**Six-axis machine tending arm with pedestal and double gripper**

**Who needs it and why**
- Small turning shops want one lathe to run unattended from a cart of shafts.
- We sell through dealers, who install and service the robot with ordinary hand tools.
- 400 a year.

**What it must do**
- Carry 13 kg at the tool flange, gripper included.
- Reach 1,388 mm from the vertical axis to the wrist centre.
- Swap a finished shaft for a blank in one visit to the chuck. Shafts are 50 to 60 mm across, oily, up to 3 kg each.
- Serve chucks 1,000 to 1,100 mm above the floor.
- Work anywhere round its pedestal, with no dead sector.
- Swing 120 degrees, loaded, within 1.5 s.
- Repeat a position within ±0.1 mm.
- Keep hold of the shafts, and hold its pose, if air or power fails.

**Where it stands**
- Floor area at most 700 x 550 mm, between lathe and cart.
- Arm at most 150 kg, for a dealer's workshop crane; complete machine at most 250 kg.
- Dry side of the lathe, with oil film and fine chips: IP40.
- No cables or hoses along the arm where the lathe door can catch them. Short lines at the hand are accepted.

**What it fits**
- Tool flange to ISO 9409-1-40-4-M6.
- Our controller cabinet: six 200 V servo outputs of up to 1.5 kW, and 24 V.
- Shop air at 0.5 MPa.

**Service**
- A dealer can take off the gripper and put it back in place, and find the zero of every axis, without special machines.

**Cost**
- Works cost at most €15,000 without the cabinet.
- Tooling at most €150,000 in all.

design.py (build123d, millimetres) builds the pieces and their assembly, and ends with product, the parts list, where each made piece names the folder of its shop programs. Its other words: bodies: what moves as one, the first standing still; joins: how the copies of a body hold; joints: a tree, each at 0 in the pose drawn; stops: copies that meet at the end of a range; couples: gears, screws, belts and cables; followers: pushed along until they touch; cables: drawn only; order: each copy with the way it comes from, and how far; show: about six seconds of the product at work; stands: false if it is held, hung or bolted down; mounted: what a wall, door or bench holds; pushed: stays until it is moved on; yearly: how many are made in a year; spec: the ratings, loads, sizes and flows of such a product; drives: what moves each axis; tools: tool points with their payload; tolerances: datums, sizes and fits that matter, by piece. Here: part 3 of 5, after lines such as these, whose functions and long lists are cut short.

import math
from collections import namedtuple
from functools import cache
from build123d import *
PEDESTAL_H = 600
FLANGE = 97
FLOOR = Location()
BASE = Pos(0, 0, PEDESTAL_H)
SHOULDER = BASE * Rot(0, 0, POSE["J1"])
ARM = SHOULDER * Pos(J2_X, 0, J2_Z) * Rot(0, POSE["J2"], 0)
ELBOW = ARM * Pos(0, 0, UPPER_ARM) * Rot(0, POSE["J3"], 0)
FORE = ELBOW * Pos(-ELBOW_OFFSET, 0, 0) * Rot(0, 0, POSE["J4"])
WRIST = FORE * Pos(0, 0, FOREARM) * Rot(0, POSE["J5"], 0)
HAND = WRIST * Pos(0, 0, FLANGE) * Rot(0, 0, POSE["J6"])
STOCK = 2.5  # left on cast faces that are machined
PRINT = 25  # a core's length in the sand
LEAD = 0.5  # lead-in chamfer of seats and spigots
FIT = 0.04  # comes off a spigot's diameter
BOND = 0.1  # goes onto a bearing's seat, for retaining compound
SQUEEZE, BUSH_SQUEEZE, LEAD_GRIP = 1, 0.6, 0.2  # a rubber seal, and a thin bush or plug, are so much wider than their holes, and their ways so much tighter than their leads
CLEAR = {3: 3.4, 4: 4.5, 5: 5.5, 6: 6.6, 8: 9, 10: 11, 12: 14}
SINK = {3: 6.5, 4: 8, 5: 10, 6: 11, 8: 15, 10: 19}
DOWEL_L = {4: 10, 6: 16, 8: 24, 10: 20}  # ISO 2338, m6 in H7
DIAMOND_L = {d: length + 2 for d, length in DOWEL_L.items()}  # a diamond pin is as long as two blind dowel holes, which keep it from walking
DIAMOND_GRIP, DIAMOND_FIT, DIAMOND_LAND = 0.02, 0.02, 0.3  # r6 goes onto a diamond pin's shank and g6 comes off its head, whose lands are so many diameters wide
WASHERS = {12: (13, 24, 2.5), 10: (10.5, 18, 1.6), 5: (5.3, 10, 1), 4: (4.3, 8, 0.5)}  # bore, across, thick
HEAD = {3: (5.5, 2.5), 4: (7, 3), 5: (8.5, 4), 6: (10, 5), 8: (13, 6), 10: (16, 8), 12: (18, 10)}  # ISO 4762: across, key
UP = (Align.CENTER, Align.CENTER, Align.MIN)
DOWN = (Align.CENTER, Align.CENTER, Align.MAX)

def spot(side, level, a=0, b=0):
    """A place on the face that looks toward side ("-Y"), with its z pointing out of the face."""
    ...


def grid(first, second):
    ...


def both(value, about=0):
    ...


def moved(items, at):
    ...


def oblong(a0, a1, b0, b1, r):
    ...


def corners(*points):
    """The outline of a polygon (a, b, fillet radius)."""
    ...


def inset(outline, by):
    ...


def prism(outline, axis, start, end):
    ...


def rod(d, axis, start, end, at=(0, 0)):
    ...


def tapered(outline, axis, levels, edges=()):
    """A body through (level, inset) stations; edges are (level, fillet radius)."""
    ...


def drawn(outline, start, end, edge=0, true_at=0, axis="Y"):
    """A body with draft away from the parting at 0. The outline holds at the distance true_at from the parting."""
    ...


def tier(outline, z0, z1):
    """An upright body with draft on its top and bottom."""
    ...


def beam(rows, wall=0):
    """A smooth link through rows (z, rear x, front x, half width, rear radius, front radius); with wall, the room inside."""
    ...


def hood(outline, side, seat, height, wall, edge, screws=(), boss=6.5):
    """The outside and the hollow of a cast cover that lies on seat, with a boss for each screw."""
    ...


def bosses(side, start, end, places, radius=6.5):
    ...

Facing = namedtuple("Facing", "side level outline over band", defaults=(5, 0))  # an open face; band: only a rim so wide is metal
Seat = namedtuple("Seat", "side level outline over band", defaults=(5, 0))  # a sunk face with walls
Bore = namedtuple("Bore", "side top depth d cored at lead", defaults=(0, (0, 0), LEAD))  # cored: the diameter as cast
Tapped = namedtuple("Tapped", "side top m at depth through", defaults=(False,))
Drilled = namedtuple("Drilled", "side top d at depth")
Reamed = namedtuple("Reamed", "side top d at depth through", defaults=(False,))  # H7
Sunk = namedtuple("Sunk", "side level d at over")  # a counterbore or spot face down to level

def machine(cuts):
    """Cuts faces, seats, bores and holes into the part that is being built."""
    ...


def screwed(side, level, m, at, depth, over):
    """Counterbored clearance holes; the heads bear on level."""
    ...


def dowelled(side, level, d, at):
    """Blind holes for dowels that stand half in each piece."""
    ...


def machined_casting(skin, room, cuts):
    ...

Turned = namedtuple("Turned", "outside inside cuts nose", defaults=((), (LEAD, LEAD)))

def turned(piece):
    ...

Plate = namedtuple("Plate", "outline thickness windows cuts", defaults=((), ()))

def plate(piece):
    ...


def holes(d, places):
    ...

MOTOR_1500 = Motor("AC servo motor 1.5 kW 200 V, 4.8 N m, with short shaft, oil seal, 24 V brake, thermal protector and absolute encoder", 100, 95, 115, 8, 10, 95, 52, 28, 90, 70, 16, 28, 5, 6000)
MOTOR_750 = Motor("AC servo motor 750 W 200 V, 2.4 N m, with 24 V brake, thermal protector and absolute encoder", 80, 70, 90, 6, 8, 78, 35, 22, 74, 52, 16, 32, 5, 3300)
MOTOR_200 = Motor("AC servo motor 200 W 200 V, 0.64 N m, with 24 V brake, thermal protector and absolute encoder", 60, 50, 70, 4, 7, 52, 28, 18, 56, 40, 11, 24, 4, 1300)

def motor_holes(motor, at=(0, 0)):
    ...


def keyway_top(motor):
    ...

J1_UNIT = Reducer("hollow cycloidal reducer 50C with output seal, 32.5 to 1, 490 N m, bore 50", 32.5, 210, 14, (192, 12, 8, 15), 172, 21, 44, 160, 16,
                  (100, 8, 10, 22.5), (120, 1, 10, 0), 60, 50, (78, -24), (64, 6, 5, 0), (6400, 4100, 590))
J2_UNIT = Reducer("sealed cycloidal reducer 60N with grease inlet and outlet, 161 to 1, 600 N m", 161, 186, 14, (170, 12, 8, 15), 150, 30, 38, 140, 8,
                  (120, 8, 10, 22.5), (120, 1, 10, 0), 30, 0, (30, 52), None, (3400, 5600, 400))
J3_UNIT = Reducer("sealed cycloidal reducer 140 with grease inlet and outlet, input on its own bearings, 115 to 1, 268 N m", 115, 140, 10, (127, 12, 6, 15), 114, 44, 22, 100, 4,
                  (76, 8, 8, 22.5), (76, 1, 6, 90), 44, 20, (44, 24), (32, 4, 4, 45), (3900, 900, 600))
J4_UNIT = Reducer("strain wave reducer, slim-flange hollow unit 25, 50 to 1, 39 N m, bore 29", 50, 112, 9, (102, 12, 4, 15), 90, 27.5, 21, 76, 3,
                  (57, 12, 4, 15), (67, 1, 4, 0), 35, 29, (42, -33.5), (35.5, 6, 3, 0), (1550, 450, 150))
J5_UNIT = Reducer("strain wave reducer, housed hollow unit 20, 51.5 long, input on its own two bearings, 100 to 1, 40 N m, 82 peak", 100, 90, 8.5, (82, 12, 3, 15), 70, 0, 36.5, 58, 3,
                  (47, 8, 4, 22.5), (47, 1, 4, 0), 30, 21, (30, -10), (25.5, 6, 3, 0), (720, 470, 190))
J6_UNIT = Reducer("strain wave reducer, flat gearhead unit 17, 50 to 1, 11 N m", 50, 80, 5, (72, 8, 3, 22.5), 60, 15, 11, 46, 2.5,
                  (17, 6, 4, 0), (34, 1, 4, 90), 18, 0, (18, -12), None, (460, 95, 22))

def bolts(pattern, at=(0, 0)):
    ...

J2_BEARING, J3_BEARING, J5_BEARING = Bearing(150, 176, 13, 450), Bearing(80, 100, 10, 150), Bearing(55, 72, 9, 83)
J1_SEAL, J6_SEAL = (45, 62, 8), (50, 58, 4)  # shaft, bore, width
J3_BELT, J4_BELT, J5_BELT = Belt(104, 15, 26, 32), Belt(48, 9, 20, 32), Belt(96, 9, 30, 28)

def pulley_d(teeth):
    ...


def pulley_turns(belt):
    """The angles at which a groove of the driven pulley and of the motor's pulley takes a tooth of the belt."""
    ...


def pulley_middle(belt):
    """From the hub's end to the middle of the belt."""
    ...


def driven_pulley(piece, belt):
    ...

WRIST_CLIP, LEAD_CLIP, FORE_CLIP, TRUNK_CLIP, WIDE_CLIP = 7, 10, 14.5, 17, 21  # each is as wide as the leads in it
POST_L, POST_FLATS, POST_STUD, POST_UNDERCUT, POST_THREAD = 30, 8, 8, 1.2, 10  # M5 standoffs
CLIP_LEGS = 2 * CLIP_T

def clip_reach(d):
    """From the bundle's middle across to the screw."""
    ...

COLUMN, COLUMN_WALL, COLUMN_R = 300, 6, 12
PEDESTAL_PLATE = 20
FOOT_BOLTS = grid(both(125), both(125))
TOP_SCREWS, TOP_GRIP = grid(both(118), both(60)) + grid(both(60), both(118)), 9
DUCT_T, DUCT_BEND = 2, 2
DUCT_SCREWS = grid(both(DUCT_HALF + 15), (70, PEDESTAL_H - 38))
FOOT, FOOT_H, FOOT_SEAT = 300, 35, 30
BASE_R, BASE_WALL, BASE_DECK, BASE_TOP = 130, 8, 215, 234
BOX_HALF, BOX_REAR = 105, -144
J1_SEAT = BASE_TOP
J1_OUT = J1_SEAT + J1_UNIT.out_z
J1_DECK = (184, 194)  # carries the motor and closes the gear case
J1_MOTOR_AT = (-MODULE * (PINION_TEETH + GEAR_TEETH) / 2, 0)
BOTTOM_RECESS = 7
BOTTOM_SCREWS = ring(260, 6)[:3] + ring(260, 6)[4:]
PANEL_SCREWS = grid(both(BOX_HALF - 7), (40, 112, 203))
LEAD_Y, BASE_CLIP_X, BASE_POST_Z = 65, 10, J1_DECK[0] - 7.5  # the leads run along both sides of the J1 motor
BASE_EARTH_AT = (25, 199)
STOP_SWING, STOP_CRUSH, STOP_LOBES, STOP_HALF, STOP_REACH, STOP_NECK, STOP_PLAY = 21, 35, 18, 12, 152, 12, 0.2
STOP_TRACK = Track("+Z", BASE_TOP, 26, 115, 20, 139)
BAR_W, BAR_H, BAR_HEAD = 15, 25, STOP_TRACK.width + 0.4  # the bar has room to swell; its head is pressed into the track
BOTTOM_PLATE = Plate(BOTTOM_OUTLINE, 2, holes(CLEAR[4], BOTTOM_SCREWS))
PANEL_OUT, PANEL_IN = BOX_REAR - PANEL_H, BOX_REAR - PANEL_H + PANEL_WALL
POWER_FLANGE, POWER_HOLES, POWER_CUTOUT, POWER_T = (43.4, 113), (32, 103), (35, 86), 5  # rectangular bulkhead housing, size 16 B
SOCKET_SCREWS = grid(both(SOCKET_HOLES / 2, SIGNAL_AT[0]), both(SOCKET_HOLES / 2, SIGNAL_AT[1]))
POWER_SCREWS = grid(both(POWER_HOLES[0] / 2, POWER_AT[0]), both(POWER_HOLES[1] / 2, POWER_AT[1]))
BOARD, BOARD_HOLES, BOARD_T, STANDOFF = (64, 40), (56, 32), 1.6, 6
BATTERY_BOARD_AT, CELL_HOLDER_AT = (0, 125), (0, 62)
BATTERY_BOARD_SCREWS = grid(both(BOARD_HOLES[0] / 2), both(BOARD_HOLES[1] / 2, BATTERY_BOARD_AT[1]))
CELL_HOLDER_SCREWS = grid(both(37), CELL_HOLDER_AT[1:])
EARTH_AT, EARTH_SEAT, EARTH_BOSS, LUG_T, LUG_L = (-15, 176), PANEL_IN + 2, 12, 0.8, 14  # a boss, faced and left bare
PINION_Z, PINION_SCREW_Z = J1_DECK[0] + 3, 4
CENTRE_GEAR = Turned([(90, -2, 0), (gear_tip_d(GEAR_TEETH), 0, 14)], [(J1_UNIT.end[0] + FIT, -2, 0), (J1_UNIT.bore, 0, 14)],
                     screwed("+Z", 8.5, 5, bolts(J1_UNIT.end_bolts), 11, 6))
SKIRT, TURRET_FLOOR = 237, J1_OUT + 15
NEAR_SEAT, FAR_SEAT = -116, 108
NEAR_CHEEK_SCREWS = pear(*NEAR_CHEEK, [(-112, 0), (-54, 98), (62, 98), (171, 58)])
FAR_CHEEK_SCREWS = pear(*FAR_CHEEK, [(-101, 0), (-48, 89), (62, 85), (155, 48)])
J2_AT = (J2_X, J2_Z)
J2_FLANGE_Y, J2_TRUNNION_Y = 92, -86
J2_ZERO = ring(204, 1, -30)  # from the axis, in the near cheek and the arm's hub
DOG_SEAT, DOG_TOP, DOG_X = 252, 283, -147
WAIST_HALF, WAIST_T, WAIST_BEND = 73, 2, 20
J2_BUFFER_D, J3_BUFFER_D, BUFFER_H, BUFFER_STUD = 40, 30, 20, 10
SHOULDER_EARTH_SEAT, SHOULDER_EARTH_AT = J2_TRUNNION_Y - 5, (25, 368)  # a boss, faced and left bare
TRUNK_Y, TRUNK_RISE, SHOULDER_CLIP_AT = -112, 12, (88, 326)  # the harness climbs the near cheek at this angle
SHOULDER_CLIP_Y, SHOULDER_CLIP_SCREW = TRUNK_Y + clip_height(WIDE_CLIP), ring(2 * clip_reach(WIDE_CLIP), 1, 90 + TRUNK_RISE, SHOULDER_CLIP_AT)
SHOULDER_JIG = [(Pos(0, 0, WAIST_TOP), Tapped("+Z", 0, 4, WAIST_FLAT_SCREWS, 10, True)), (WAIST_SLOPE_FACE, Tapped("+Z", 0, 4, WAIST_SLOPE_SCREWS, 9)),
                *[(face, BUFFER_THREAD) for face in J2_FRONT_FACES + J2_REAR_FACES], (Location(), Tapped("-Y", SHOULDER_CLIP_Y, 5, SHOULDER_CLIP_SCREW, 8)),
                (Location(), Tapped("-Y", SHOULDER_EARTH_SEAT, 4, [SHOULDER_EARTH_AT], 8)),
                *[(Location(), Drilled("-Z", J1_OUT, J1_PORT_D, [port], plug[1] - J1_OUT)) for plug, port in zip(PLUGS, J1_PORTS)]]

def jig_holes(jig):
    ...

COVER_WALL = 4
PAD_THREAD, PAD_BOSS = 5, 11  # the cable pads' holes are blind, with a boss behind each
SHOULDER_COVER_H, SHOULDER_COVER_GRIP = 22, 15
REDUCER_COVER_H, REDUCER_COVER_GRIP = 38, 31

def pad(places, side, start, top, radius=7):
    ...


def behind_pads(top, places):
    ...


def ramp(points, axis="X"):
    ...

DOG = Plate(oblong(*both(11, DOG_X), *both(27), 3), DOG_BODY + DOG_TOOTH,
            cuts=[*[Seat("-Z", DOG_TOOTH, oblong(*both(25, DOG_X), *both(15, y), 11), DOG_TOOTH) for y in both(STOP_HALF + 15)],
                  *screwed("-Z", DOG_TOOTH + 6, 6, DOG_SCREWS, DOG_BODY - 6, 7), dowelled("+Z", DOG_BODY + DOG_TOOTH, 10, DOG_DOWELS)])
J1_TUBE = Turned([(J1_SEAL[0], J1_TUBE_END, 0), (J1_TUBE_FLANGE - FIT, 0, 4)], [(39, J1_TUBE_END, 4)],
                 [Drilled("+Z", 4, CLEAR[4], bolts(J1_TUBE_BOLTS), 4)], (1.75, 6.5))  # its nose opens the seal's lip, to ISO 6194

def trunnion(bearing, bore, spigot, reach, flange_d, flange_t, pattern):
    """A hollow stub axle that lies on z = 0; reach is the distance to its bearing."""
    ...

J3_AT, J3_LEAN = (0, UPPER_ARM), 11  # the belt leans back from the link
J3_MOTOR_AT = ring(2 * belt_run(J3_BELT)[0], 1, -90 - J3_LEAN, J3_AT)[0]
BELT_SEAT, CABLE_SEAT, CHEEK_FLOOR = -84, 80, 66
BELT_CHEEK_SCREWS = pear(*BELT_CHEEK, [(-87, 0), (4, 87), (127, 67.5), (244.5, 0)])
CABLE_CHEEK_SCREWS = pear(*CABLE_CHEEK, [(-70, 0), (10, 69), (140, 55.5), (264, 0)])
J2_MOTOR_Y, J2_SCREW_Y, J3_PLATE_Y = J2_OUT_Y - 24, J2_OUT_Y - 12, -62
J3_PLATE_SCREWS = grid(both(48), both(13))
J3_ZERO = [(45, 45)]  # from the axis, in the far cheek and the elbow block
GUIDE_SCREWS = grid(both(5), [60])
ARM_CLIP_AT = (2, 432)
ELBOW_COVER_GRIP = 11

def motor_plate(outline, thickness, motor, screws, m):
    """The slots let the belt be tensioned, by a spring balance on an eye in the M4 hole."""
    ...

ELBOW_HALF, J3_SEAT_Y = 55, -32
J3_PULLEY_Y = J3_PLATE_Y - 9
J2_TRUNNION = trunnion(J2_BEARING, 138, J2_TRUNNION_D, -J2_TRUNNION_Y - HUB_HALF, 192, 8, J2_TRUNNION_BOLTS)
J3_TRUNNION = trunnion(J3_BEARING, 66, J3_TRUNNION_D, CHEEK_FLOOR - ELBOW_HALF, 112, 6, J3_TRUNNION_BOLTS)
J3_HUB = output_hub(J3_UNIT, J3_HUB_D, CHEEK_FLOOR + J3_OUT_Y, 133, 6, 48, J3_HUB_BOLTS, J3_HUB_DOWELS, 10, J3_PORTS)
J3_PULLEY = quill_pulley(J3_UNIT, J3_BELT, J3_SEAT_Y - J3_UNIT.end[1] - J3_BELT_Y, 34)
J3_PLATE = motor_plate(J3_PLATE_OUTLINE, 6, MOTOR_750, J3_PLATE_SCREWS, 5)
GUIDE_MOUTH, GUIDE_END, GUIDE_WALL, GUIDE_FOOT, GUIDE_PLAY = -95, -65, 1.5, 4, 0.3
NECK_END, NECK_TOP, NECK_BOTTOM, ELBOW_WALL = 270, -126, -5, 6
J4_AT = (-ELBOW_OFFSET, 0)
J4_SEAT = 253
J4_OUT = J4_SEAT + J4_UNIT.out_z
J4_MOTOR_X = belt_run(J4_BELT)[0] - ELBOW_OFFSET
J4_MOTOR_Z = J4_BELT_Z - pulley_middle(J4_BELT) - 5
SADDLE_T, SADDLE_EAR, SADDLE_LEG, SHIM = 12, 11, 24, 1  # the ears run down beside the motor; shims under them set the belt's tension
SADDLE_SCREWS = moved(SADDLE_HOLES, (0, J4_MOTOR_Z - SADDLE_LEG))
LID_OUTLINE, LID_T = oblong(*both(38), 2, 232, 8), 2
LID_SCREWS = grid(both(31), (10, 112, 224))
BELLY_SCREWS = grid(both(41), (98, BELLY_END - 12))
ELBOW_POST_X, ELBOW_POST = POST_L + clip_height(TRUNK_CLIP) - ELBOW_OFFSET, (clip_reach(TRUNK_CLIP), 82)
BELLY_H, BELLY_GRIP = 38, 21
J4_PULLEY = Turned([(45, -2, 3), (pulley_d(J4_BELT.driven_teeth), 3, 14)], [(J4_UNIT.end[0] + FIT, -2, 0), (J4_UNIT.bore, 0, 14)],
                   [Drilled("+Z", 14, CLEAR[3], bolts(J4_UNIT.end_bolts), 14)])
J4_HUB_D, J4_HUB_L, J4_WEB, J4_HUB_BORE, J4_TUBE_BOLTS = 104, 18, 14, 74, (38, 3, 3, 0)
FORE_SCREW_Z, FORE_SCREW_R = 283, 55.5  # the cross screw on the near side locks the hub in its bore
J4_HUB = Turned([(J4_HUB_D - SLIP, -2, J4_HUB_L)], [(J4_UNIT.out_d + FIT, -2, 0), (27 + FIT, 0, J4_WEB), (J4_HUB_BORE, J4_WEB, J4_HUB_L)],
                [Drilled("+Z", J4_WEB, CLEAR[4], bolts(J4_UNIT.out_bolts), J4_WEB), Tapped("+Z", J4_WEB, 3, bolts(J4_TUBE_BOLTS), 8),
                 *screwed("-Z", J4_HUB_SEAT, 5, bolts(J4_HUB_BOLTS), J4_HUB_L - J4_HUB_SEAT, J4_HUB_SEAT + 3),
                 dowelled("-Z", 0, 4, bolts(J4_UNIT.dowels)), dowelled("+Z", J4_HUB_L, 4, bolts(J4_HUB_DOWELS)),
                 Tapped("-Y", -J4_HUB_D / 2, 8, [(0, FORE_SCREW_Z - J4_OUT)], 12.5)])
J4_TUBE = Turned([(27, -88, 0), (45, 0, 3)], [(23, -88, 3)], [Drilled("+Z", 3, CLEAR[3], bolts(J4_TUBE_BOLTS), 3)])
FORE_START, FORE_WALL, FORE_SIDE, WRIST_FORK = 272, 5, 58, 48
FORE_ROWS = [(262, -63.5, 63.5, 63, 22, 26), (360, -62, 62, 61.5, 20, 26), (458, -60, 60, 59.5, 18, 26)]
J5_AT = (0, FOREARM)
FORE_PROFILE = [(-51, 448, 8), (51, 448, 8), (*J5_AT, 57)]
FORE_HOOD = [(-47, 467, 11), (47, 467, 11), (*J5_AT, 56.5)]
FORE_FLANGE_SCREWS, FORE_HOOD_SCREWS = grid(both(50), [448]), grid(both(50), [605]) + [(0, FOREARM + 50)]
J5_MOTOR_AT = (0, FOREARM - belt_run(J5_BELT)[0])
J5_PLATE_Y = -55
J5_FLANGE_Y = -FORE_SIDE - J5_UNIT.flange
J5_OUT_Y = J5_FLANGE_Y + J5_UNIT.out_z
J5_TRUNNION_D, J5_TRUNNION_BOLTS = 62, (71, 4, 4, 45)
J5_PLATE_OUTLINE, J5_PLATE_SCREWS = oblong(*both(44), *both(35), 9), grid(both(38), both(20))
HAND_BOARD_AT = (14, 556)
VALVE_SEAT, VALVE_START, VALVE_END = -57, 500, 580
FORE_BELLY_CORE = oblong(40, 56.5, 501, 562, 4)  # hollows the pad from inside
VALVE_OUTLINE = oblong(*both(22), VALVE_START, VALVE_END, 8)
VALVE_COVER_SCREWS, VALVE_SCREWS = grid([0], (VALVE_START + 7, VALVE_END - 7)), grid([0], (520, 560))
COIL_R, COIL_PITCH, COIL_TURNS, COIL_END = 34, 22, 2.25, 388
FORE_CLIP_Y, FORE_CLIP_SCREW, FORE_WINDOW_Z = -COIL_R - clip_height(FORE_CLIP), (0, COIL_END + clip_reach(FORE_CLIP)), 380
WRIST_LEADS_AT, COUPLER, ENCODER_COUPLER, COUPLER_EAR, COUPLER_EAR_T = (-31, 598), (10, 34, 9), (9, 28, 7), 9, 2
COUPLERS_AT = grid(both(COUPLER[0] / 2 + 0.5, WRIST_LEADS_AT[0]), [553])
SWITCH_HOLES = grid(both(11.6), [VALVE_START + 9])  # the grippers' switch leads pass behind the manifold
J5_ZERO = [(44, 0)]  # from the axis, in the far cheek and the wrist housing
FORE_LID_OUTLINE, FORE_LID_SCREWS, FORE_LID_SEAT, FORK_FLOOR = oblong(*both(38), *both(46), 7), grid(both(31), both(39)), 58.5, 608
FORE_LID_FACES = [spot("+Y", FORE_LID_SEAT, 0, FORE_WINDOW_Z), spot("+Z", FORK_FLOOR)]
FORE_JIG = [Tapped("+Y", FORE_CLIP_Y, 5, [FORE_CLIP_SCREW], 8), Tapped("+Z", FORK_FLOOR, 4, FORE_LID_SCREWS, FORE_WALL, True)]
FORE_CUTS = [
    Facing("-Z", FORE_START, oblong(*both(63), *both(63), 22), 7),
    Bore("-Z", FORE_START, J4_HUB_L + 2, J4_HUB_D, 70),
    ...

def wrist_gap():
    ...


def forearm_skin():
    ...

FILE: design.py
@cache
def forearm_room():
    inside = FORE_SIDE - 6
    with BuildPart() as room:
        add(beam(FORE_ROWS, FORE_WALL))
        add(prism(oblong(*both(70), J4_OUT + J4_HUB_L + 17, 440, 0), "Y", -70, 70), mode=Mode.INTERSECT)
        add(prism(oblong(*both(-VALVE_SEAT - 7), *both(inside), 10), "Z", 430, 640))
        add(prism(inset(wrist_gap(), -FORE_WALL), "Y", -70, 70), mode=Mode.SUBTRACT)
        add(prism(moved(oblong(*both(60), *both(42), 4), J5_MOTOR_AT), "Y", -70, J5_PLATE_Y + 8), mode=Mode.SUBTRACT)  # the motor plate's seat
        add(prism(moved(inset(FORE_LID_OUTLINE, -3), (0, FORE_WINDOW_Z)), "Y", inside, 70), mode=Mode.SUBTRACT)  # the far lid's seat
        add(drawn(oblong(*both(26), *both(32, FORE_WINDOW_Z), 12), 30, FORE_SIDE + PRINT, true_at=FORE_SIDE))
        add(tier([(0, 0, 49.5)], FORE_START - PRINT, J4_OUT + J4_HUB_L - STOCK))
        add([rod(J4_HUB_BORE, "Z", FORE_START, 320), rod(68, "Z", 590, FORK_FLOOR + 5)])
        for outline, s in ((moved(oblong(*both(32.5), *both(33), 7), J5_MOTOR_AT), -1), (oblong(*both(38), 470, 514, 12), 1),
                           ([(*J5_AT, J5_UNIT.body / 2 - STOCK)], -1), ([(*J5_AT, J5_TRUNNION_D / 2 - STOCK)], 1)):
            add(drawn(outline, s * 30, s * (FORE_SIDE + PRINT), true_at=FORE_SIDE))
        add(drawn(moved(inset(J5_PLATE_OUTLINE, 0.5), J5_MOTOR_AT), J5_PLATE_Y - STOCK, -FORE_SIDE - PRINT - 1, true_at=FORE_SIDE))
        add(drawn(oblong(VALVE_SEAT - PRINT, -40, 527, 553, 6), -12, 12))  # to the valves
        add(drawn(FORE_BELLY_CORE, -16, 16, 3))
        add(rod(14, "Y", -62, FORE_CLIP_Y, FORE_CLIP_SCREW), mode=Mode.SUBTRACT)
        add(prism(wrist_gap(), "Y", -WRIST_FORK, WRIST_FORK))
    return room.part


def make_forearm():
    return machined_casting(forearm_skin(), forearm_room(), FORE_CUTS + FORE_JIG)


FORE_LID = Plate(FORE_LID_OUTLINE, LID_T, holes(CLEAR[4], FORE_LID_SCREWS))


def make_forearm_lid():
    return plate(FORE_LID)


FORE_COVER_H, FORE_FLANGE_GRIP, FORE_HOOD_GRIP = 31, 4, 22
FORE_PADS = grid(both(40), [545])
FORE_COVER_CUTS = [
    Facing("+Y", -FORE_SIDE, FORE_PROFILE, 5, 20),
    *screwed("-Y", -FORE_SIDE - FORE_FLANGE_GRIP, 4, FORE_FLANGE_SCREWS, FORE_FLANGE_GRIP, 6),
    *screwed("-Y", -FORE_SIDE - FORE_HOOD_GRIP, 4, FORE_HOOD_SCREWS, FORE_HOOD_GRIP, 10),
    Tapped("-Y", -FORE_SIDE - FORE_COVER_H - 2, 4, FORE_PADS, PAD_THREAD),
]


def forearm_cover_casting():
    outside, hollow = hood(FORE_HOOD, "-Y", -FORE_SIDE, FORE_COVER_H, COVER_WALL, 5, FORE_HOOD_SCREWS, 6)
    top = -FORE_SIDE - FORE_COVER_H
    slope = ramp([(-FORE_SIDE - 4, 454), (top - 2, 472), (top - 2, 440), (-FORE_SIDE - 4, 440)])
    rim = tapered(FORE_PROFILE, "Y", [(STOCK - FORE_SIDE, -0.1), (-FORE_SIDE - 7, 0.2)], [(-FORE_SIDE - 7, 2)])
    hollow = hollow.fuse(tapered([(*J5_AT, J5_UNIT.od / 2 + 1)], "Y", [(STOCK + 1 - FORE_SIDE, -0.4), (J5_FLANGE_Y - 5, 0)]))  # the tip's boss gives way to the reducer's flange
    return outside.cut(slope).fuse(rim, *[pad([p], "-Y", top + 1, top - 2, 5) for p in FORE_PADS]), hollow.cut(slope.moved(Pos(0, 2, 3.5)), *behind_pads(top - 2, FORE_PADS))


def make_forearm_cover():
    return machined_casting(*forearm_cover_casting(), FORE_COVER_CUTS)


VALVE_COVER_H, VALVE_COVER_GRIP, VALVE_HUMP_H, VALVE_HUMP_END = 49, 23, 70, 536
VALVE_SPAN, MANIFOLD_H, VALVE_H, OUTLET_END = (515, 565), 13, 40, 522
WRAP_D, HOSE_PORTS = 12, grid([VALVE_SEAT - 59], both(8.5))
TUBE_D, TUBE_Y, SWITCH_LEAD_D = 4, 7.7, 2.5
HOSE_WAYS = [*[(x, TUBE_Y - HOSE_PORTS[1][1], TUBE_D) for x in both(2.5)], (0, SWITCH_HOLES[1][0] - HOSE_PORTS[1][1], SWITCH_LEAD_D)]  # two tubes and a switch lead, from the far port's middle
GROMMET_D, GROMMET_GROOVE, GROMMET_Z = 12, 4, VALVE_HUMP_END - 5.5
# Twin clamps on the valve cover and on the gripper's neck hold both lines, so that no pull reaches a fitting; their ways are tight on the lines
CLAMP_HALF, CLAMP_WAY, CLAMP_THREAD = (12, 30, 7.5), 8.5, 6.5
VALVE_CLAMP_X, VALVE_CLAMP_Z = HOSE_PORTS[0][0] + CLAMP_HALF[2], 556
VALVE_COVER_CUTS = [Facing("+X", VALVE_SEAT, VALVE_OUTLINE, 5, 16), Drilled("+X", VALVE_SEAT, CLEAR[4], VALVE_COVER_SCREWS, VALVE_COVER_GRIP),
                    Sunk("-X", VALVE_SEAT - VALVE_COVER_GRIP, SINK[4], VALVE_COVER_SCREWS, VALVE_HUMP_H - VALVE_COVER_GRIP + 1),
                    Drilled("+Z", VALVE_HUMP_END, GROMMET_D, HOSE_PORTS, 9), Tapped("-X", VALVE_CLAMP_X, 4, [(0, VALVE_CLAMP_Z)], CLAMP_THREAD)]


def valve_cover_casting():
    """A narrow box, raised at the rear, where the lines leave it forward."""
    outside, hollow = hood(VALVE_OUTLINE, "-X", VALVE_SEAT, VALVE_COVER_H, 3.5, 4, VALVE_COVER_SCREWS, 5.5)
    hump = oblong(*both(22), VALVE_START, VALVE_HUMP_END, 8)
    raised, under_hump = hood(hump, "-X", VALVE_SEAT, VALVE_HUMP_H, 3.5, 4, VALVE_COVER_SCREWS[:1], 5.5)
    seat = pad(grid(both(8), [VALVE_CLAMP_Z]), "-X", VALVE_SEAT - VALVE_COVER_H + 1, VALVE_CLAMP_X)
    return outside.fuse(raised, seat), hollow.fuse(under_hump).cut(*bosses("-X", VALVE_CLAMP_X + PAD_BOSS, VALVE_CLAMP_X, [(0, VALVE_CLAMP_Z)], 4.5))


def make_valve_cover():
    return machined_casting(*valve_cover_casting(), VALVE_COVER_CUTS)

def make_grommet():
    """A collar outside the wall, and a tapered lip that is pushed through it. Each tube and the lead has a tight way of its own."""
    with BuildPart() as grommet:
        add(rod(GROMMET_D + 3, "Z", GROMMET_GROOVE, GROMMET_GROOVE + 2.5))
        fillet(grommet.edges().group_by(Axis.Z)[-1], 1.5)
        add(tapered([(0, 0, GROMMET_D / 2)], "Z", [(-2.5, 0.3), (0, -1)]))
        Cylinder((GROMMET_D + SQUEEZE) / 2, GROMMET_GROOVE, align=UP)
        for x, y, d in HOSE_WAYS:
            with Locations((x, y)):
                Hole((d - LEAD_GRIP) / 2)
    return grommet.part


def make_hose_clamp_half():
    """It lies on z = 0, and the lines run along x."""
    with BuildPart() as half:
        Box(*CLAMP_HALF, align=UP)
        fillet(half.edges().filter_by(Axis.Z), 2)
        add([rod(CLAMP_WAY, "X", *both(CLAMP_HALF[0]), (y, CLAMP_HALF[2])) for _, y in HOSE_PORTS], mode=Mode.SUBTRACT)
        Hole(CLEAR[4] / 2)
    return half.part


def make_valve_set():
    """Two 5/2 double solenoid valves with pilot check valves on a manifold, in the forearm's frame."""
    with BuildPart() as valves:
        add(prism(oblong(*both(14.5), *VALVE_SPAN, 0), "X", VALVE_SEAT, VALVE_SEAT - MANIFOLD_H))
        for x, y in HOSE_PORTS:
            add(prism(oblong(*both(4.5, y), *VALVE_SPAN, 1), "X", VALVE_SEAT - MANIFOLD_H, VALVE_SEAT - VALVE_H))
            add(prism(oblong(*both(2.5, math.copysign(TUBE_Y, y)), VALVE_SPAN[0] + 1, OUTLET_END, 1), "X", VALVE_SEAT - VALVE_H, x - 4.5))  # twin outlet elbow
        machine([Drilled("-X", VALVE_SEAT - MANIFOLD_H, CLEAR[4], VALVE_SCREWS, MANIFOLD_H)])
    return valves.part


WRIST_HALF = 45
J5_PULLEY_Y = J5_PLATE_Y - 5
J5_BELT_Y = J5_PULLEY_Y - pulley_middle(J5_BELT)
J5_TRUNNION = trunnion(J5_BEARING, 46, J5_TRUNNION_D, FORE_SIDE - WRIST_HALF, 80, 4, J5_TRUNNION_BOLTS)
# The pulley is a cup over the reducer's input, so the belt pulls close to that shaft's bearing
J5_PULLEY = Turned([(36, -7, -2), (pulley_d(J5_BELT.driven_teeth), -2, 9)], [(16, -7, 0), (J5_UNIT.end[0] + FIT, 0, 9)], screwed("-Z", -4, 3, bolts(J5_UNIT.end_bolts), 4, 4))
J5_PLATE = motor_plate(J5_PLATE_OUTLINE, 5, MOTOR_200, J5_PLATE_SCREWS, 4)


def make_j5_trunnion():
    return turned(J5_TRUNNION)


def make_j5_pulley():
    return driven_pulley(J5_PULLEY, J5_BELT)


def make_j5_motor_plate():
    return plate(J5_PLATE)


# ================================================================ wrist and J6
WRIST_PROFILE, NOSE_D = [(0, -5, 52), (0, 26, 44)], 88
WRIST_WALL_Y, J5_SCREW_Y = J5_OUT_Y + 7, J5_OUT_Y + 5  # the J5 output's screws go in through the far bearing
FLANGE_T, FLANGE_RECESS = 15, 10  # the recess is 6 deep above the screw heads
J6_SEAT = FLANGE - FLANGE_T - J6_UNIT.out_z
WRIST_CUTS = [
    Seat("-Y", J5_OUT_Y - 2, [(0, 0, J5_UNIT.body / 2 + 1.5)], 4, 22),
    Bore("-Y", J5_OUT_Y - 2, 2, J5_UNIT.out_d + FIT, 34),
    Drilled("-Y", J5_OUT_Y, CLEAR[4], bolts(J5_UNIT.out_bolts), J5_SCREW_Y - J5_OUT_Y),
    Reamed("-Y", J5_OUT_Y, 4, bolts(J5_UNIT.dowels), WRIST_WALL_Y - J5_OUT_Y, True),
    Bore("+Y", WRIST_HALF, J5_BEARING.width, J5_BEARING.od + BOND, J5_BEARING.od - 5),
    Sunk("+Y", J5_SCREW_Y, SINK[4], bolts(J5_UNIT.out_bolts), 3),
    Reamed("+Y", WRIST_HALF, 4, J5_ZERO, 6),
    Facing("+Z", J6_SEAT, [(0, 0, NOSE_D / 2)], 6, 20),
    Bore("+Z", J6_SEAT, 17, J6_UNIT.body, 56),
    Tapped("+Z", J6_SEAT, 3, bolts(J6_UNIT.bolts), 8),
]


@cache
def wrist_housing_skin():
    with BuildPart() as skin:
        add(drawn(WRIST_PROFILE, -WRIST_HALF, WRIST_HALF, 2))
        add(tier([(0, 0, NOSE_D / 2)], 20, J6_SEAT + 3.5))
    return skin.part


@cache
def wrist_housing_room():
    with BuildPart() as room:
        add(prism([(0, -5, 46), (0, 22, 36)], "Y", WRIST_WALL_Y, 34))
        add(rod(J5_UNIT.shaft + 4, "Y", -40, 0))
        add(tapered([(0, 0, J5_UNIT.body / 2 + 2.5)], "Y", [(J5_OUT_Y - 2 - STOCK, 0), (-WRIST_HALF - PRINT, 1)]))
        add(tapered([(0, 0, J5_BEARING.od / 2 - 2)], "Y", [(30, 0), (WRIST_HALF + PRINT, 1.1)]))
        add(tier([(0, 0, 28)], 30, J6_SEAT + PRINT))
    return room.part


def make_wrist_housing():
    return machined_casting(wrist_housing_skin(), wrist_housing_room(), WRIST_CUTS)


NOSE_GRIP, NOSE_L = 8, 15
J6_ZERO = [(37, 0)]  # takes the pin of a gauge that is dowelled to the tool flange
NOSE_CAP = Turned([(NOSE_D, 0.3 - J6_UNIT.flange, NOSE_L)],
                  [(J6_UNIT.od + FIT, 0.3 - J6_UNIT.flange, 0), (61, 0, 5), (52, 5, NOSE_L - J6_SEAL[2]), (J6_SEAL[1], NOSE_L - J6_SEAL[2], NOSE_L)],
                  [*screwed("+Z", NOSE_GRIP, 3, bolts(J6_UNIT.bolts), NOSE_GRIP, NOSE_L - NOSE_GRIP + 1), Reamed("+Z", NOSE_L, 4, J6_ZERO, 6)])
# ISO 9409-1-40-4-M6: pilot 50 h8, bore 25 H7, four M6 and a 6 H7 dowel hole on a 40 circle.
TOOL_BOLTS, DOWEL_AT = (40, 4, 6, 45), [(20, 0)]
TOOL_FLANGE = Turned([(50, -FLANGE_T - 1.5, 0)], [(J6_UNIT.out_d + FIT, -FLANGE_T - 1.5, -FLANGE_T), (0, -FLANGE_T, -FLANGE_RECESS), (25, -FLANGE_RECESS, 0)],
                     [Tapped("+Z", 0, 6, bolts(TOOL_BOLTS), FLANGE_T, True), Reamed("+Z", 0, 6, DOWEL_AT, FLANGE_T, True),
                      Drilled("+Z", -FLANGE_RECESS, CLEAR[4], bolts(J6_UNIT.out_bolts), FLANGE_T - FLANGE_RECESS), dowelled("-Z", -FLANGE_T, 4, bolts(J6_UNIT.dowels))])


def make_nose_cap():
    return turned(NOSE_CAP)


def make_tool_flange():
    return turned(TOOL_FLANGE)


# ================================================================ double gripper
NECK_D, NECK_L, NECK_FLOOR, NECK_PILOT, NECK_SPIGOT = 72, 86, 11, 2, 5.5
# A key reaches these four screws beside the gripper bodies, so the bracket comes off whole, and a dowel brings it back to its place.
NECK_PLAY = 0.08  # comes off its spigot, so that this and the flange's dowel go in together
NECK_SCREWS, NECK_DOWEL = grid(both(30.5), both(7.5)), [(0, 31)]
NECK_BORE, NECK_CLAMP_X, NECK_CLAMP_Z = 52, 33, 25  # a flat takes the hose clamp, which passes in front of the valve cover with the wrist folded back
GRIPPER_NECK = Turned([(25 - NECK_PLAY, -NECK_SPIGOT, 0), (NECK_D - FIT, 0, NECK_L)], [(12, -NECK_SPIGOT, NECK_FLOOR), (NECK_BORE, NECK_FLOOR, NECK_L)],
                      [Drilled("-Z", 0, CLEAR[6], bolts(TOOL_BOLTS), NECK_FLOOR), Reamed("-Z", 0, 6, DOWEL_AT, NECK_FLOOR, True),
                       Tapped("+Z", NECK_L, 5, NECK_SCREWS, 14), dowelled("+Z", NECK_L, 4, NECK_DOWEL),
                       Seat("+X", NECK_CLAMP_X, oblong(*both(24), *both(CLAMP_HALF[0] / 2 + 2, NECK_CLAMP_Z), 5.5), 4),
                       Tapped("+X", NECK_CLAMP_X, 4, [(0, NECK_CLAMP_Z)], NECK_CLAMP_X - NECK_BORE / 2 + 0.5, True)])
# The bracket is a prism along its own z; its y points away from the wrist.
BRACKET_W, BRACKET_HALF, BRACKET_H, BRACKET_TIP, BRACKET_GRIP = 78, 56, 78, 20, 9
BRACKET_SIDE = BRACKET_H - BRACKET_HALF + BRACKET_TIP
BRACKET_SCREWS, BRACKET_DOWEL = ([(y, BRACKET_W / 2 + x) for x, y in places] for places in (NECK_SCREWS, NECK_DOWEL))
BRACKET = Plate(corners((-BRACKET_HALF, 0, 5), (BRACKET_HALF, 0, 5), (BRACKET_HALF, BRACKET_SIDE, 2), (BRACKET_TIP, BRACKET_H, 2), (-BRACKET_TIP, BRACKET_H, 2), (-BRACKET_HALF, BRACKET_SIDE, 2)),
                BRACKET_W, [[(0, 24, 14), (0, 54, 14)]],
                [Sunk("+Y", BRACKET_GRIP, SINK[5], BRACKET_SCREWS, BRACKET_H - BRACKET_GRIP), Drilled("-Y", 0, CLEAR[5], BRACKET_SCREWS, BRACKET_GRIP),
                 Bore("-Y", 0, NECK_PILOT, NECK_D, at=(0, BRACKET_W / 2)), dowelled("-Y", NECK_PILOT, 4, BRACKET_DOWEL)])
BRACKET_AT = Location(Plane((-BRACKET_W / 2, 0, NECK_L - NECK_PILOT), x_dir=(0, 1, 0), z_dir=(1, 0, 0)))
GRIPPER_FACES = [Location(Plane((s * (BRACKET_HALF + BRACKET_TIP) / 2, (BRACKET_SIDE + BRACKET_H) / 2, BRACKET_W / 2), x_dir=(0, 0, 1), z_dir=(s, 1, 0))) for s in (-1, 1)]
GRIPPER, GRIPPER_SCREWS, GRIPPER_DOWELS, GRIPPER_GRIP = (52, 104, 36), grid(both(20), both(16)), grid(both(20), [0]), 10
AIR_PORTS, AIR_ELBOW_H, AIR_ELBOW_L = grid(both(28), [18]), 17, 14
BRACKET_JIG = [(face, cut) for face in GRIPPER_FACES for cut in (Tapped("+Z", 0, 5, GRIPPER_SCREWS, 11), dowelled("+Z", 0, 4, GRIPPER_DOWELS))]
JAW_OPEN, JAW_STROKE, JAW_H, JAW_W = 49, 15, 20, 24  # to the jaw's outer face
# A V pad is a prism along its own z, which lies along the shaft that it grips: 48 to 62 across, up to 3 kg.
# The lips open to 65.5, and the V of 120 degrees closes on 47.
PAD_L, PAD_HALF, PAD_V, PAD_ROOT = 50, 18, 16, 7
PAD_LIP = PAD_ROOT + PAD_V * math.tan(math.radians(30))
FINGER_SCREWS, PAD_AT, PAD_SCREWS, FINGER_KEY, KEY_PLAY = grid(both(6), [8]), 61, both(8), 2, 0.2
FINGER = Plate(oblong(*both(15), 0, 82, 3), 10 + FINGER_KEY,
               cuts=[*screwed("+Z", 5 + FINGER_KEY, 4, FINGER_SCREWS, 5, 6), *screwed("+Z", 5 + FINGER_KEY, 4, grid(PAD_SCREWS, [PAD_AT]), 5, 6),
                     Seat("-Z", FINGER_KEY, oblong(*both((JAW_W + KEY_PLAY) / 2), -8, JAW_H + 4, 5.5), FINGER_KEY),  # a slot keys it to the jaw, and a groove the pad to it
                     Seat("-Z", FINGER_KEY, oblong(*both(22), *both(PAD_HALF + KEY_PLAY / 2, PAD_AT), 5.5), FINGER_KEY)])
PAD = Plate(corners((-PAD_HALF, 0, 1), (PAD_HALF, 0, 1), (PAD_HALF, PAD_LIP, 1), (PAD_V, PAD_LIP, 1), (0, PAD_ROOT, 10.5), (-PAD_V, PAD_LIP, 1), (-PAD_HALF, PAD_LIP, 1)), PAD_L,
            cuts=[Tapped("-Y", 0, 4, [(0, PAD_L / 2 + x) for x in PAD_SCREWS], 9.5, True)])


def make_gripper_neck():
    return turned(GRIPPER_NECK)


def make_gripper_bracket():
    with BuildPart() as bracket:
        add(plate(BRACKET))
        add(jig_holes(BRACKET_JIG), mode=Mode.SUBTRACT)
    return bracket.part


def make_finger():
    return plate(FINGER)


def make_v_pad():
    return plate(PAD)


def tee_slot(play):
    top = GRIPPER[2]
    return corners(*[(x + math.copysign(play, x), z, 0) for x, z in ((-11, top - 12 - play), (11, top - 12 - play), (11, top - 5 + play), (7, top - 5 + play), (7, top + 1), (-7, top + 1), (-7, top - 5 + play), (-11, top - 5 + play))])


GRIPPER_THREADS = [Tapped("+X", GRIPPER[0] / 2, 5, AIR_PORTS, 5, True)]


def make_gripper_body():
    with BuildPart() as body:
        Box(*GRIPPER, align=UP)
        chamfer(body.edges().filter_by(Axis.Z), 3)
        add(prism(tee_slot(0.05), "Y", *both(JAW_OPEN + 0.05)), mode=Mode.SUBTRACT)
        machine([*screwed("+Z", GRIPPER_GRIP, 5, GRIPPER_SCREWS, GRIPPER_GRIP, GRIPPER[2]), dowelled("-Z", 0, 4, GRIPPER_DOWELS), *GRIPPER_THREADS])
    return body.part


def make_air_elbow():
    """It lies on z = 0, and its tube leaves along -y."""
    with BuildPart() as elbow:
        with BuildSketch():
            RegularPolygon(4, 6, major_radius=False)
        extrude(amount=4)
        add([rod(5, "Z", -4, 0), rod(7, "Z", 4, AIR_ELBOW_H), rod(9, "Y", -AIR_ELBOW_L, 4.5, (0, AIR_ELBOW_H))])
        add([rod(2.5, "Z", -4, AIR_ELBOW_H), rod(TUBE_D, "Y", -AIR_ELBOW_L, 2, (0, AIR_ELBOW_H))], mode=Mode.SUBTRACT)
    return elbow.part


JAW_THREADS = [Tapped("+Y", JAW_OPEN, 4, moved(FINGER_SCREWS, (0, GRIPPER[2] + 2)), 9, True)]


def make_gripper_jaw():
    with BuildPart() as jaw:
        add(prism(tee_slot(0), "Y", JAW_STROKE + 0.5, JAW_OPEN))
        add(prism(oblong(*both(JAW_W / 2), JAW_OPEN - 14, JAW_OPEN, 0), "Z", GRIPPER[2] + 0.5, GRIPPER[2] + JAW_H))
        machine(JAW_THREADS)
    return jaw.part


# ================================================================ standard parts
@cache
def make_cap_screw(m, length):
    with BuildPart() as screw:
        Cylinder(HEAD[m][0] / 2, m, align=UP)
        chamfer(screw.edges().group_by(Axis.Z)[-1], 0.1 * m)
        Cylinder(m / 2, length, align=DOWN)
        with BuildSketch(Plane.XY.offset(m)):
            RegularPolygon(HEAD[m][1] / 2, 6, major_radius=False)
        extrude(amount=-0.55 * m, mode=Mode.SUBTRACT)
    return screw.part


def make_set_screw(m=4, length=5):
    with BuildPart() as screw:
        Cylinder(m / 2, length, align=DOWN)
        with BuildSketch():
            RegularPolygon(m / 4, 6, major_radius=False)
        extrude(amount=-m / 2, mode=Mode.SUBTRACT)
    return screw.part


def make_washer(m):
    bore, across, thick = WASHERS[m]
    with BuildPart() as washer:
        Cylinder(across / 2, thick, align=UP)
        Hole(bore / 2)
    return washer.part


def make_shim(bore, across, thick):
    with BuildPart() as shim:
        Cylinder(across / 2, thick, align=UP)
        Hole(bore / 2)
    return shim.part


def make_thin_nut():
    with BuildPart() as nut:
        with BuildSketch():
            RegularPolygon(9, 6, major_radius=False)
        extrude(amount=6)
        Hole(6)
    return nut.part


@cache
def make_dowel(d):
    with BuildPart() as pin:
        Cylinder(d / 2, DOWEL_L[d], align=UP)
        chamfer(pin.edges().filter_by(GeomType.CIRCLE), LEAD)
    return pin.part


@cache
def make_diamond_pin(d):
    """The lower half is a round shank. The head bears along y, on two lands, and gives along x."""
    r, land, head = d / 2, DIAMOND_LAND * d / 2, DIAMOND_L[d] / 2
    with BuildPart() as pin:
        with BuildSketch(Plane.XY.offset(head)):
            Circle(r - DIAMOND_FIT / 2)
        extrude(amount=head)
        chamfer(pin.edges().group_by(Axis.Z)[-1], LEAD)
        with BuildSketch(Plane.XY.offset(head)):
            Polygon((land, r), (-land, r), (-0.8 * r, 0), (-land, -r), (land, -r), (0.8 * r, 0), align=None)
        extrude(amount=head, mode=Mode.INTERSECT)
        Cylinder(r + DIAMOND_GRIP / 2, head, align=UP)
        chamfer(pin.edges().group_by(Axis.Z)[0], LEAD)
    return pin.part


def make_screw_plug():
    with BuildPart() as plug:
        Cylinder(8.5, 3, align=UP)
        Cylinder(5, 8, align=DOWN)
        with BuildSketch(Plane.XY.offset(3)):
            RegularPolygon(2.5, 6, major_radius=False)
        extrude(amount=-5, mode=Mode.SUBTRACT)
    return plug.part


def make_buffer(d):
    with BuildPart() as buffer:
        Cylinder(d / 2, BUFFER_H, align=UP)
        fillet(buffer.edges().group_by(Axis.Z)[-1], 2)
        Cylinder(4, BUFFER_STUD, align=DOWN)
    return buffer.part


def make_rubber_plug(d, bore=0):
    """For a hole of d; with a bore, it seals a lead in that hole."""
    with BuildPart() as plug:
        Cylinder(d / 2 + 1.2, 2, align=UP)
        Cylinder((d + (BUSH_SQUEEZE if bore or d < 5 else SQUEEZE)) / 2, 6, align=DOWN)
        chamfer(plug.edges().group_by(Axis.Z)[0], LEAD)
        if bore:
            Hole((bore - LEAD_GRIP) / 2)
    return plug.part


def make_coupler(size):
    """A mated plug and socket. They lie on z = 0, their leads run along y, and the socket's ear is toward +x."""
    with BuildPart() as coupler:
        Box(*size, align=UP)
        chamfer(coupler.edges().filter_by(Axis.Y).group_by(Axis.Z)[-1], 1)
        add(prism(oblong(0, COUPLER_EAR + 4, *both(4), 3), "Z", 0, COUPLER_EAR_T))
        with Locations((0, 0, size[2])):  # latch
            Box(4, 12, 2, align=UP)
        with Locations((COUPLER_EAR, 0)):
            Hole(CLEAR[3] / 2)
    return coupler.part


# ================================================================ places
def turn(angle):
    return Rot(0, 0, angle)


J1_MOTOR = BASE * spot("+Z", J1_DECK[0], *J1_MOTOR_AT)
J1_PINION = BASE * spot("+Z", PINION_Z, *J1_MOTOR_AT)
J1_CASE = BASE * spot("+Z", J1_SEAT)
J1_GEAR = BASE * spot("-Z", J1_SEAT + J1_UNIT.end[1])
J1_TUBE_AT = SHOULDER * spot("+Z", J1_OUT)
DOG_AT = SHOULDER * Pos(0, 0, DOG_SEAT - DOG.thickness)
TRACK_FLOOR = BASE * Pos(0, 0, BASE_TOP - STOP_TRACK.depth)
STOP_AT, STOP_BARS = TRACK_FLOOR * turn(STOP_SWING), [TRACK_FLOOR, TRACK_FLOOR * spot("-Z", BAR_H)]
J2_CASE = SHOULDER * spot("-Y", J2_FLANGE_Y + J2_UNIT.flange, *J2_AT)
J2_CARRIER = ARM * spot("-Y", J2_FLANGE_Y + J2_UNIT.flange)
J2_MOTOR = ARM * spot("+Y", J2_MOTOR_Y) * turn(180)
J2_TRUNNION_AT = SHOULDER * spot("-Y", J2_TRUNNION_Y, *J2_AT)
J3_CASE = ELBOW * spot("-Y", J3_SEAT_Y)
J3_CARRIER = ARM * spot("-Y", J3_SEAT_Y, *J3_AT)
J3_INPUT = J3_CARRIER * turn(pulley_turns(J3_BELT)[0] - 90 - J3_LEAN)
J3_PLATE_AT = ARM * spot("-Y", J3_PLATE_Y, *J3_MOTOR_AT)
J3_MOTOR = J3_PLATE_AT * turn(-90)
J3_ROTOR = J3_MOTOR * turn(pulley_turns(J3_BELT)[1] - J3_LEAN)
J3_TRUNNION_AT = ARM * spot("+Y", CHEEK_FLOOR, *J3_AT)
J4_CASE = ELBOW * spot("+Z", J4_SEAT, *J4_AT)
J4_INPUT = J4_CASE * turn(pulley_turns(J4_BELT)[0])
J4_HUB_AT = FORE * spot("+Z", J4_OUT)
J4_SADDLE = ELBOW * spot("+Z", J4_MOTOR_Z, J4_MOTOR_X)
J4_MOTOR = J4_SADDLE * turn(180)
J4_ROTOR = J4_SADDLE * turn(pulley_turns(J4_BELT)[1])
J5_CASE = FORE * spot("+Y", J5_FLANGE_Y, *J5_AT)
J5_INPUT = J5_CASE * turn(90 - pulley_turns(J5_BELT)[0])
J5_PLATE_AT = FORE * spot("-Y", J5_PLATE_Y, *J5_MOTOR_AT)
J5_MOTOR = J5_PLATE_AT * turn(-90)
J5_ROTOR = J5_MOTOR * turn(pulley_turns(J5_BELT)[1])
J5_TRUNNION_AT = FORE * spot("+Y", FORE_SIDE, *J5_AT)
J6_CASE = WRIST * spot("+Z", J6_SEAT)
J6_MOTOR = WRIST * spot("+Z", J6_SEAT - J6_UNIT.depth) * turn(90)
NOSE_AT = J6_CASE * Pos(0, 0, J6_UNIT.flange)
J3_HUB_AT = J3_CARRIER * Pos(0, 0, J3_UNIT.out_z)
J3_PULLEY_AT, J5_PULLEY_AT = J3_INPUT * Pos(0, 0, J3_UNIT.end[1]), J5_INPUT * Pos(0, 0, J5_UNIT.end[1])
J4_PULLEY_AT = J4_INPUT * spot("-Z", J4_UNIT.end[1])
J3_DRIVER, J4_DRIVER, J5_DRIVER = J3_ROTOR * Pos(0, 0, J3_PLATE_Y - J3_PULLEY_Y), J4_ROTOR * Pos(0, 0, 5), J5_ROTOR * Pos(0, 0, J5_PLATE_Y - J5_PULLEY_Y)
FAR_FORE = FORE * turn(180)
CELL_HOLDER = BASE * spot("+X", PANEL_IN, *CELL_HOLDER_AT)
BATTERY_BOARD = BASE * spot("+X", PANEL_IN + STANDOFF, *BATTERY_BOARD_AT)
HAND_BOARD = FORE * spot("+Y", FORE_SIDE + STANDOFF, *HAND_BOARD_AT) * turn(90)
GRIPPERS = [HAND * BRACKET_AT * face for face in GRIPPER_FACES]
JAWS = [gripper * turn(angle) for gripper in GRIPPERS for angle in (0, 180)]
FINGERS = [jaw * Location(Plane((0, JAW_OPEN - FINGER_KEY, GRIPPER[2] + 2), x_dir=(-1, 0, 0), z_dir=(0, 1, 0))) for jaw in JAWS]
PADS = [finger * Location(Plane((-PAD_L / 2, PAD_AT, FINGER_KEY), x_dir=(0, -1, 0), z_dir=(1, 0, 0))) for finger in FINGERS]
AIR_ELBOWS = [gripper * spot("+X", GRIPPER[0] / 2, *port) for gripper in GRIPPERS for port in AIR_PORTS]
FORE_LIDS = [FORE * face for face in FORE_LID_FACES]
COUPLERS = [FORE * spot("+Y", FORE_SIDE, *place) * turn(angle) for place, angle in zip(COUPLERS_AT, (180, 0))]
GROMMETS = [FORE * spot("+Z", GROMMET_Z, *port) * turn(angle) for port, angle in zip(HOSE_PORTS, (180, 0))]
HOSE_CLAMPS = [frame * spot(side, x, 0, z) * turn(90) for frame, side, x, z in ((FORE, "-X", VALVE_CLAMP_X, VALVE_CLAMP_Z), (HAND, "+X", NECK_CLAMP_X, NECK_CLAMP_Z))]
CLAMP_TOPS = [clamp * Pos(0, 0, 2 * CLAMP_HALF[2]) for clamp in HOSE_CLAMPS]
# The zeroing holes that lead from a joint's gap into a covered room are plugged from inside.
ZERO_PLUGS = [SHOULDER * spot("-Y", J2_TRUNNION_Y - STOCK, *moved(J2_ZERO, J2_AT)[0]), ARM * spot("+Y", CHEEK_FLOOR + STOCK, *moved(J3_ZERO, J3_AT)[0])]
WRIST_PLUG = FORE * spot("+Y", FORE_SIDE, *moved(J5_ZERO, J5_AT)[0])
# A serrated washer lies between each bare seat and its lug.
EARTH_SEATS = [BASE * spot("+X", EARTH_SEAT, *EARTH_AT) * turn(-90), SHOULDER * spot("-Y", SHOULDER_EARTH_SEAT, *SHOULDER_EARTH_AT), BASE * spot("-X", BOX_REAR, *BASE_EARTH_AT) * turn(90)]
EARTH_LUGS = [seat * Pos(0, 0, WASHERS[4][2]) for seat in EARTH_SEATS]

Clip = namedtuple("Clip", "d body place")
CLIPS = {
    "Trunk clip-1": Clip(TRUNK_CLIP, "base", BASE * spot("-Z", BASE_POST_Z - POST_L, BASE_CLIP_X, -LEAD_Y) * turn(90)),
    "Lead clip-1": Clip(LEAD_CLIP, "base", BASE * spot("-Z", BASE_POST_Z - POST_L, BASE_CLIP_X, LEAD_Y) * turn(-90)),
    "Wide clip-1": Clip(WIDE_CLIP, "shoulder", SHOULDER * spot("-Y", SHOULDER_CLIP_Y, *SHOULDER_CLIP_AT) * turn(90 + TRUNK_RISE)),
    "Trunk clip-2": Clip(TRUNK_CLIP, "upper arm", ARM * spot("+Y", CHEEK_FLOOR + STOCK, *ARM_CLIP_AT)),
    "Trunk clip-3": Clip(TRUNK_CLIP, "elbow", ELBOW * spot("-X", ELBOW_POST_X - POST_L, 0, ELBOW_POST[1])),
    "Forearm clip-1": Clip(FORE_CLIP, "forearm", FORE * spot("+Y", FORE_CLIP_Y, 0, COIL_END) * turn(-90)),
    "Wrist clip-1": Clip(WRIST_CLIP, "forearm", FORE * spot("+Y", FORE_SIDE, *WRIST_LEADS_AT)),
}
ON_POSTS = ["Trunk clip-1", "Lead clip-1", "Trunk clip-3"]


def clip_places(d):
    return [clip.place for clip in CLIPS.values() if clip.d == d]


def under(clip):
    return clip.place * Pos(clip_reach(clip.d), 0, -POST_L)


def over(clip):
    return clip.place * Pos(clip_reach(clip.d), 0, CLIP_LEGS)


def on(frame, side, level, places):
    return [frame * spot(side, level, *p) for p in places]


def radial(frame, side, level, places):
    """Places whose x lies on the line through the frame's origin: the way that a diamond pin gives."""
    return [frame * spot(side, level, a, b) * turn(math.degrees(math.atan2(b, a))) for a, b in places]


def on_motor(frame, motor):
    return on(frame, "-Z", -motor.flange, motor_holes(motor))


def on_case(frame, unit):
    return on(frame, "+Z", unit.flange, bolts(unit.bolts))


def on_piece(frame, piece, index):
    """The screws in one of a small piece's rings of holes."""
    cut = piece.cuts[index]
    return on(frame, cut.side, cut[1], cut.at)


def on_key(frame, motor, z):
    return frame * spot("+X", keyway_top(motor) - 0.2 + 5, 0, z)


J1_WASHERS, J2_WASHERS = on(SHOULDER, "+Z", TURRET_FLOOR, bolts(J1_UNIT.out_bolts)), on(ARM, "-Y", J2_SCREW_Y, bolts(J2_UNIT.out_bolts))
# name: thread, length, body, places
SCREWS = {
    "Foot bolt": (12, 50, "base", on(BASE, "+Z", FOOT_SEAT + WASHERS[12][2], FOOT_BOLTS)),
    "Top plate screw": (10, 35, "base", on(FLOOR, "+Z", PEDESTAL_H - PEDESTAL_PLATE + TOP_GRIP, TOP_SCREWS)),
    "Duct screw": (6, 10, "base", on(FLOOR, "-X", -COLUMN / 2 - DUCT_T, DUCT_SCREWS)),
    "Bottom plate screw": (4, 10, "base", on(BASE, "-Z", BOTTOM_RECESS - BOTTOM_PLATE.thickness, BOTTOM_SCREWS)),
    "Connector cover screw": (4, 20, "base", on(BASE, "-X", PANEL_OUT + 5, PANEL_SCREWS)),
    "Socket screw": (3, 8, "base", on(BASE, "-X", PANEL_OUT - 3, SOCKET_SCREWS)),
    "Power socket screw": (4, 10, "base", on(BASE, "-X", PANEL_OUT - POWER_T, POWER_SCREWS)),
    "Cell holder screw": (3, 6, "base", on(BASE, "+X", PANEL_IN + 2, CELL_HOLDER_SCREWS)),
    "Earth screw": (4, 8, None, [lug * Pos(0, 0, LUG_T) for lug in EARTH_LUGS]),
    "Clip screw": (5, 10, None, [over(clip) * Pos(0, 0, WASHERS[5][2]) for clip in CLIPS.values()]),
    "Battery board screw": (3, 6, "base", on(BASE, "+X", PANEL_IN + STANDOFF + BOARD_T, BATTERY_BOARD_SCREWS)),
    "J1 motor screw": (8, 20, "base", on_motor(J1_MOTOR, MOTOR_1500)),
    "J1 case screw": (8, 30, "base", on_case(J1_CASE, J1_UNIT)),
    "Centre gear screw": (5, 16, "J1 input", on_piece(J1_GEAR, CENTRE_GEAR, 0)),
    "J1 output screw": (10, 35, "shoulder", [washer * Pos(0, 0, WASHERS[10][2]) for washer in J1_WASHERS]),

    "J1 tube screw": (4, 12, "shoulder", on_piece(J1_TUBE_AT, J1_TUBE, 0)),
    "Dog screw": (6, 20, "shoulder", on_piece(DOG_AT, DOG, 2)),
    "Waist cover screw": (4, 10, "shoulder", [place for face, cut in SHOULDER_JIG[:2] for place in on(SHOULDER * face, "+Z", WAIST_T, cut.at)]),
    "J2 case screw": (8, 30, "shoulder", on(J2_CASE, "-Z", 0, bolts(J2_UNIT.bolts))),
    "J2 trunnion screw": (6, 16, "shoulder", on_piece(J2_TRUNNION_AT, J2_TRUNNION, 0)),
    "Shoulder cover screw": (4, 25, "shoulder", on(SHOULDER, "-Y", NEAR_SEAT - SHOULDER_COVER_GRIP, NEAR_CHEEK_SCREWS)),
    "Reducer cover screw": (4, 40, "shoulder", on(SHOULDER, "+Y", FAR_SEAT + REDUCER_COVER_GRIP, FAR_CHEEK_SCREWS)),
    "J2 output screw": (10, 30, "upper arm", [washer * Pos(0, 0, WASHERS[10][2]) for washer in J2_WASHERS]),
    "J2 motor screw": (8, 20, "upper arm", on_motor(J2_MOTOR, MOTOR_1500)),
    "Guide screw": (4, 12, "upper arm", on(ARM, "-Y", J2_MOTOR_Y - GUIDE_FOOT, GUIDE_SCREWS)),
    "J3 output screw": (8, 20, "upper arm", on_piece(J3_HUB_AT, J3_HUB, 0)),
    "J3 hub screw": (5, 14, "upper arm", on_piece(J3_HUB_AT, J3_HUB, 2)),
    "J3 trunnion screw": (5, 14, "upper arm", on_piece(J3_TRUNNION_AT, J3_TRUNNION, 0)),
    "J3 motor screw": (6, 14, "upper arm", on_motor(J3_MOTOR, MOTOR_750)),
    "J3 plate screw": (5, 16, "upper arm", on(J3_PLATE_AT, "+Z", J3_PLATE.thickness, J3_PLATE_SCREWS)),
    "J3 pulley screw": (4, 40, "J3 input", on_piece(J3_PULLEY_AT, J3_PULLEY, 0)),
    "Elbow cover screw": (4, 25, "upper arm", on(ARM, "-Y", BELT_SEAT - 16, BELT_CHEEK_SCREWS[:-1])),
    "Elbow cover tip screw": (4, 20, "upper arm", on(ARM, "-Y", BELT_SEAT - ELBOW_COVER_GRIP, BELT_CHEEK_SCREWS[-1:])),
    "Cable cover screw": (4, 20, "upper arm", on(ARM, "+Y", CABLE_SEAT + 11, CABLE_CHEEK_SCREWS)),
    "J3 case screw": (6, 20, "elbow", on_case(J3_CASE, J3_UNIT)),
    "J4 case screw": (4, 16, "elbow", on_case(J4_CASE, J4_UNIT)),
    "J4 motor screw": (4, 16, "elbow", on_motor(J4_MOTOR, MOTOR_200)),
    "Saddle screw": (4, 20, "elbow", on(ELBOW, "+X", NECK_BOTTOM + SHIM + SADDLE_EAR, SADDLE_SCREWS)),
    "Lid screw": (4, 8, "elbow", on(ELBOW, "-X", NECK_TOP - LID_T, LID_SCREWS)),
    "J4 cover screw": (4, 30, "elbow", on(ELBOW, "+X", NECK_BOTTOM + BELLY_GRIP, BELLY_SCREWS)),
    "J4 pulley screw": (3, 20, "J4 input", on_piece(J4_PULLEY_AT, J4_PULLEY, 0)),
    "J4 output screw": (4, 20, "forearm", on_piece(J4_HUB_AT, J4_HUB, 0)),
    "J4 tube screw": (3, 10, "forearm", on_piece(J4_HUB_AT * Pos(0, 0, J4_WEB), J4_TUBE, 0)),
    "J4 hub screw": (5, 25, "forearm", on_piece(J4_HUB_AT, J4_HUB, 2)),
    "Forearm screw": (8, 14, "forearm", on(FORE, "-Y", -FORE_SCREW_R, [(0, FORE_SCREW_Z)])),
    "Forearm lid screw": (4, 8, "forearm", [place for lid in FORE_LIDS for place in on(lid, "+Z", LID_T, FORE_LID_SCREWS)]),
    "J5 case screw": (3, 16, "forearm", on(J5_CASE, "-Z", 0, bolts(J5_UNIT.bolts))),
    "J5 trunnion screw": (4, 12, "forearm", on_piece(J5_TRUNNION_AT, J5_TRUNNION, 0)),
    "J5 motor screw": (4, 12, "forearm", on_motor(J5_MOTOR, MOTOR_200)),
    "J5 plate screw": (4, 12, "forearm", on(J5_PLATE_AT, "+Z", J5_PLATE.thickness, J5_PLATE_SCREWS)),
    "J5 pulley screw": (3, 10, "J5 input", on_piece(J5_PULLEY_AT, J5_PULLEY, 0)),
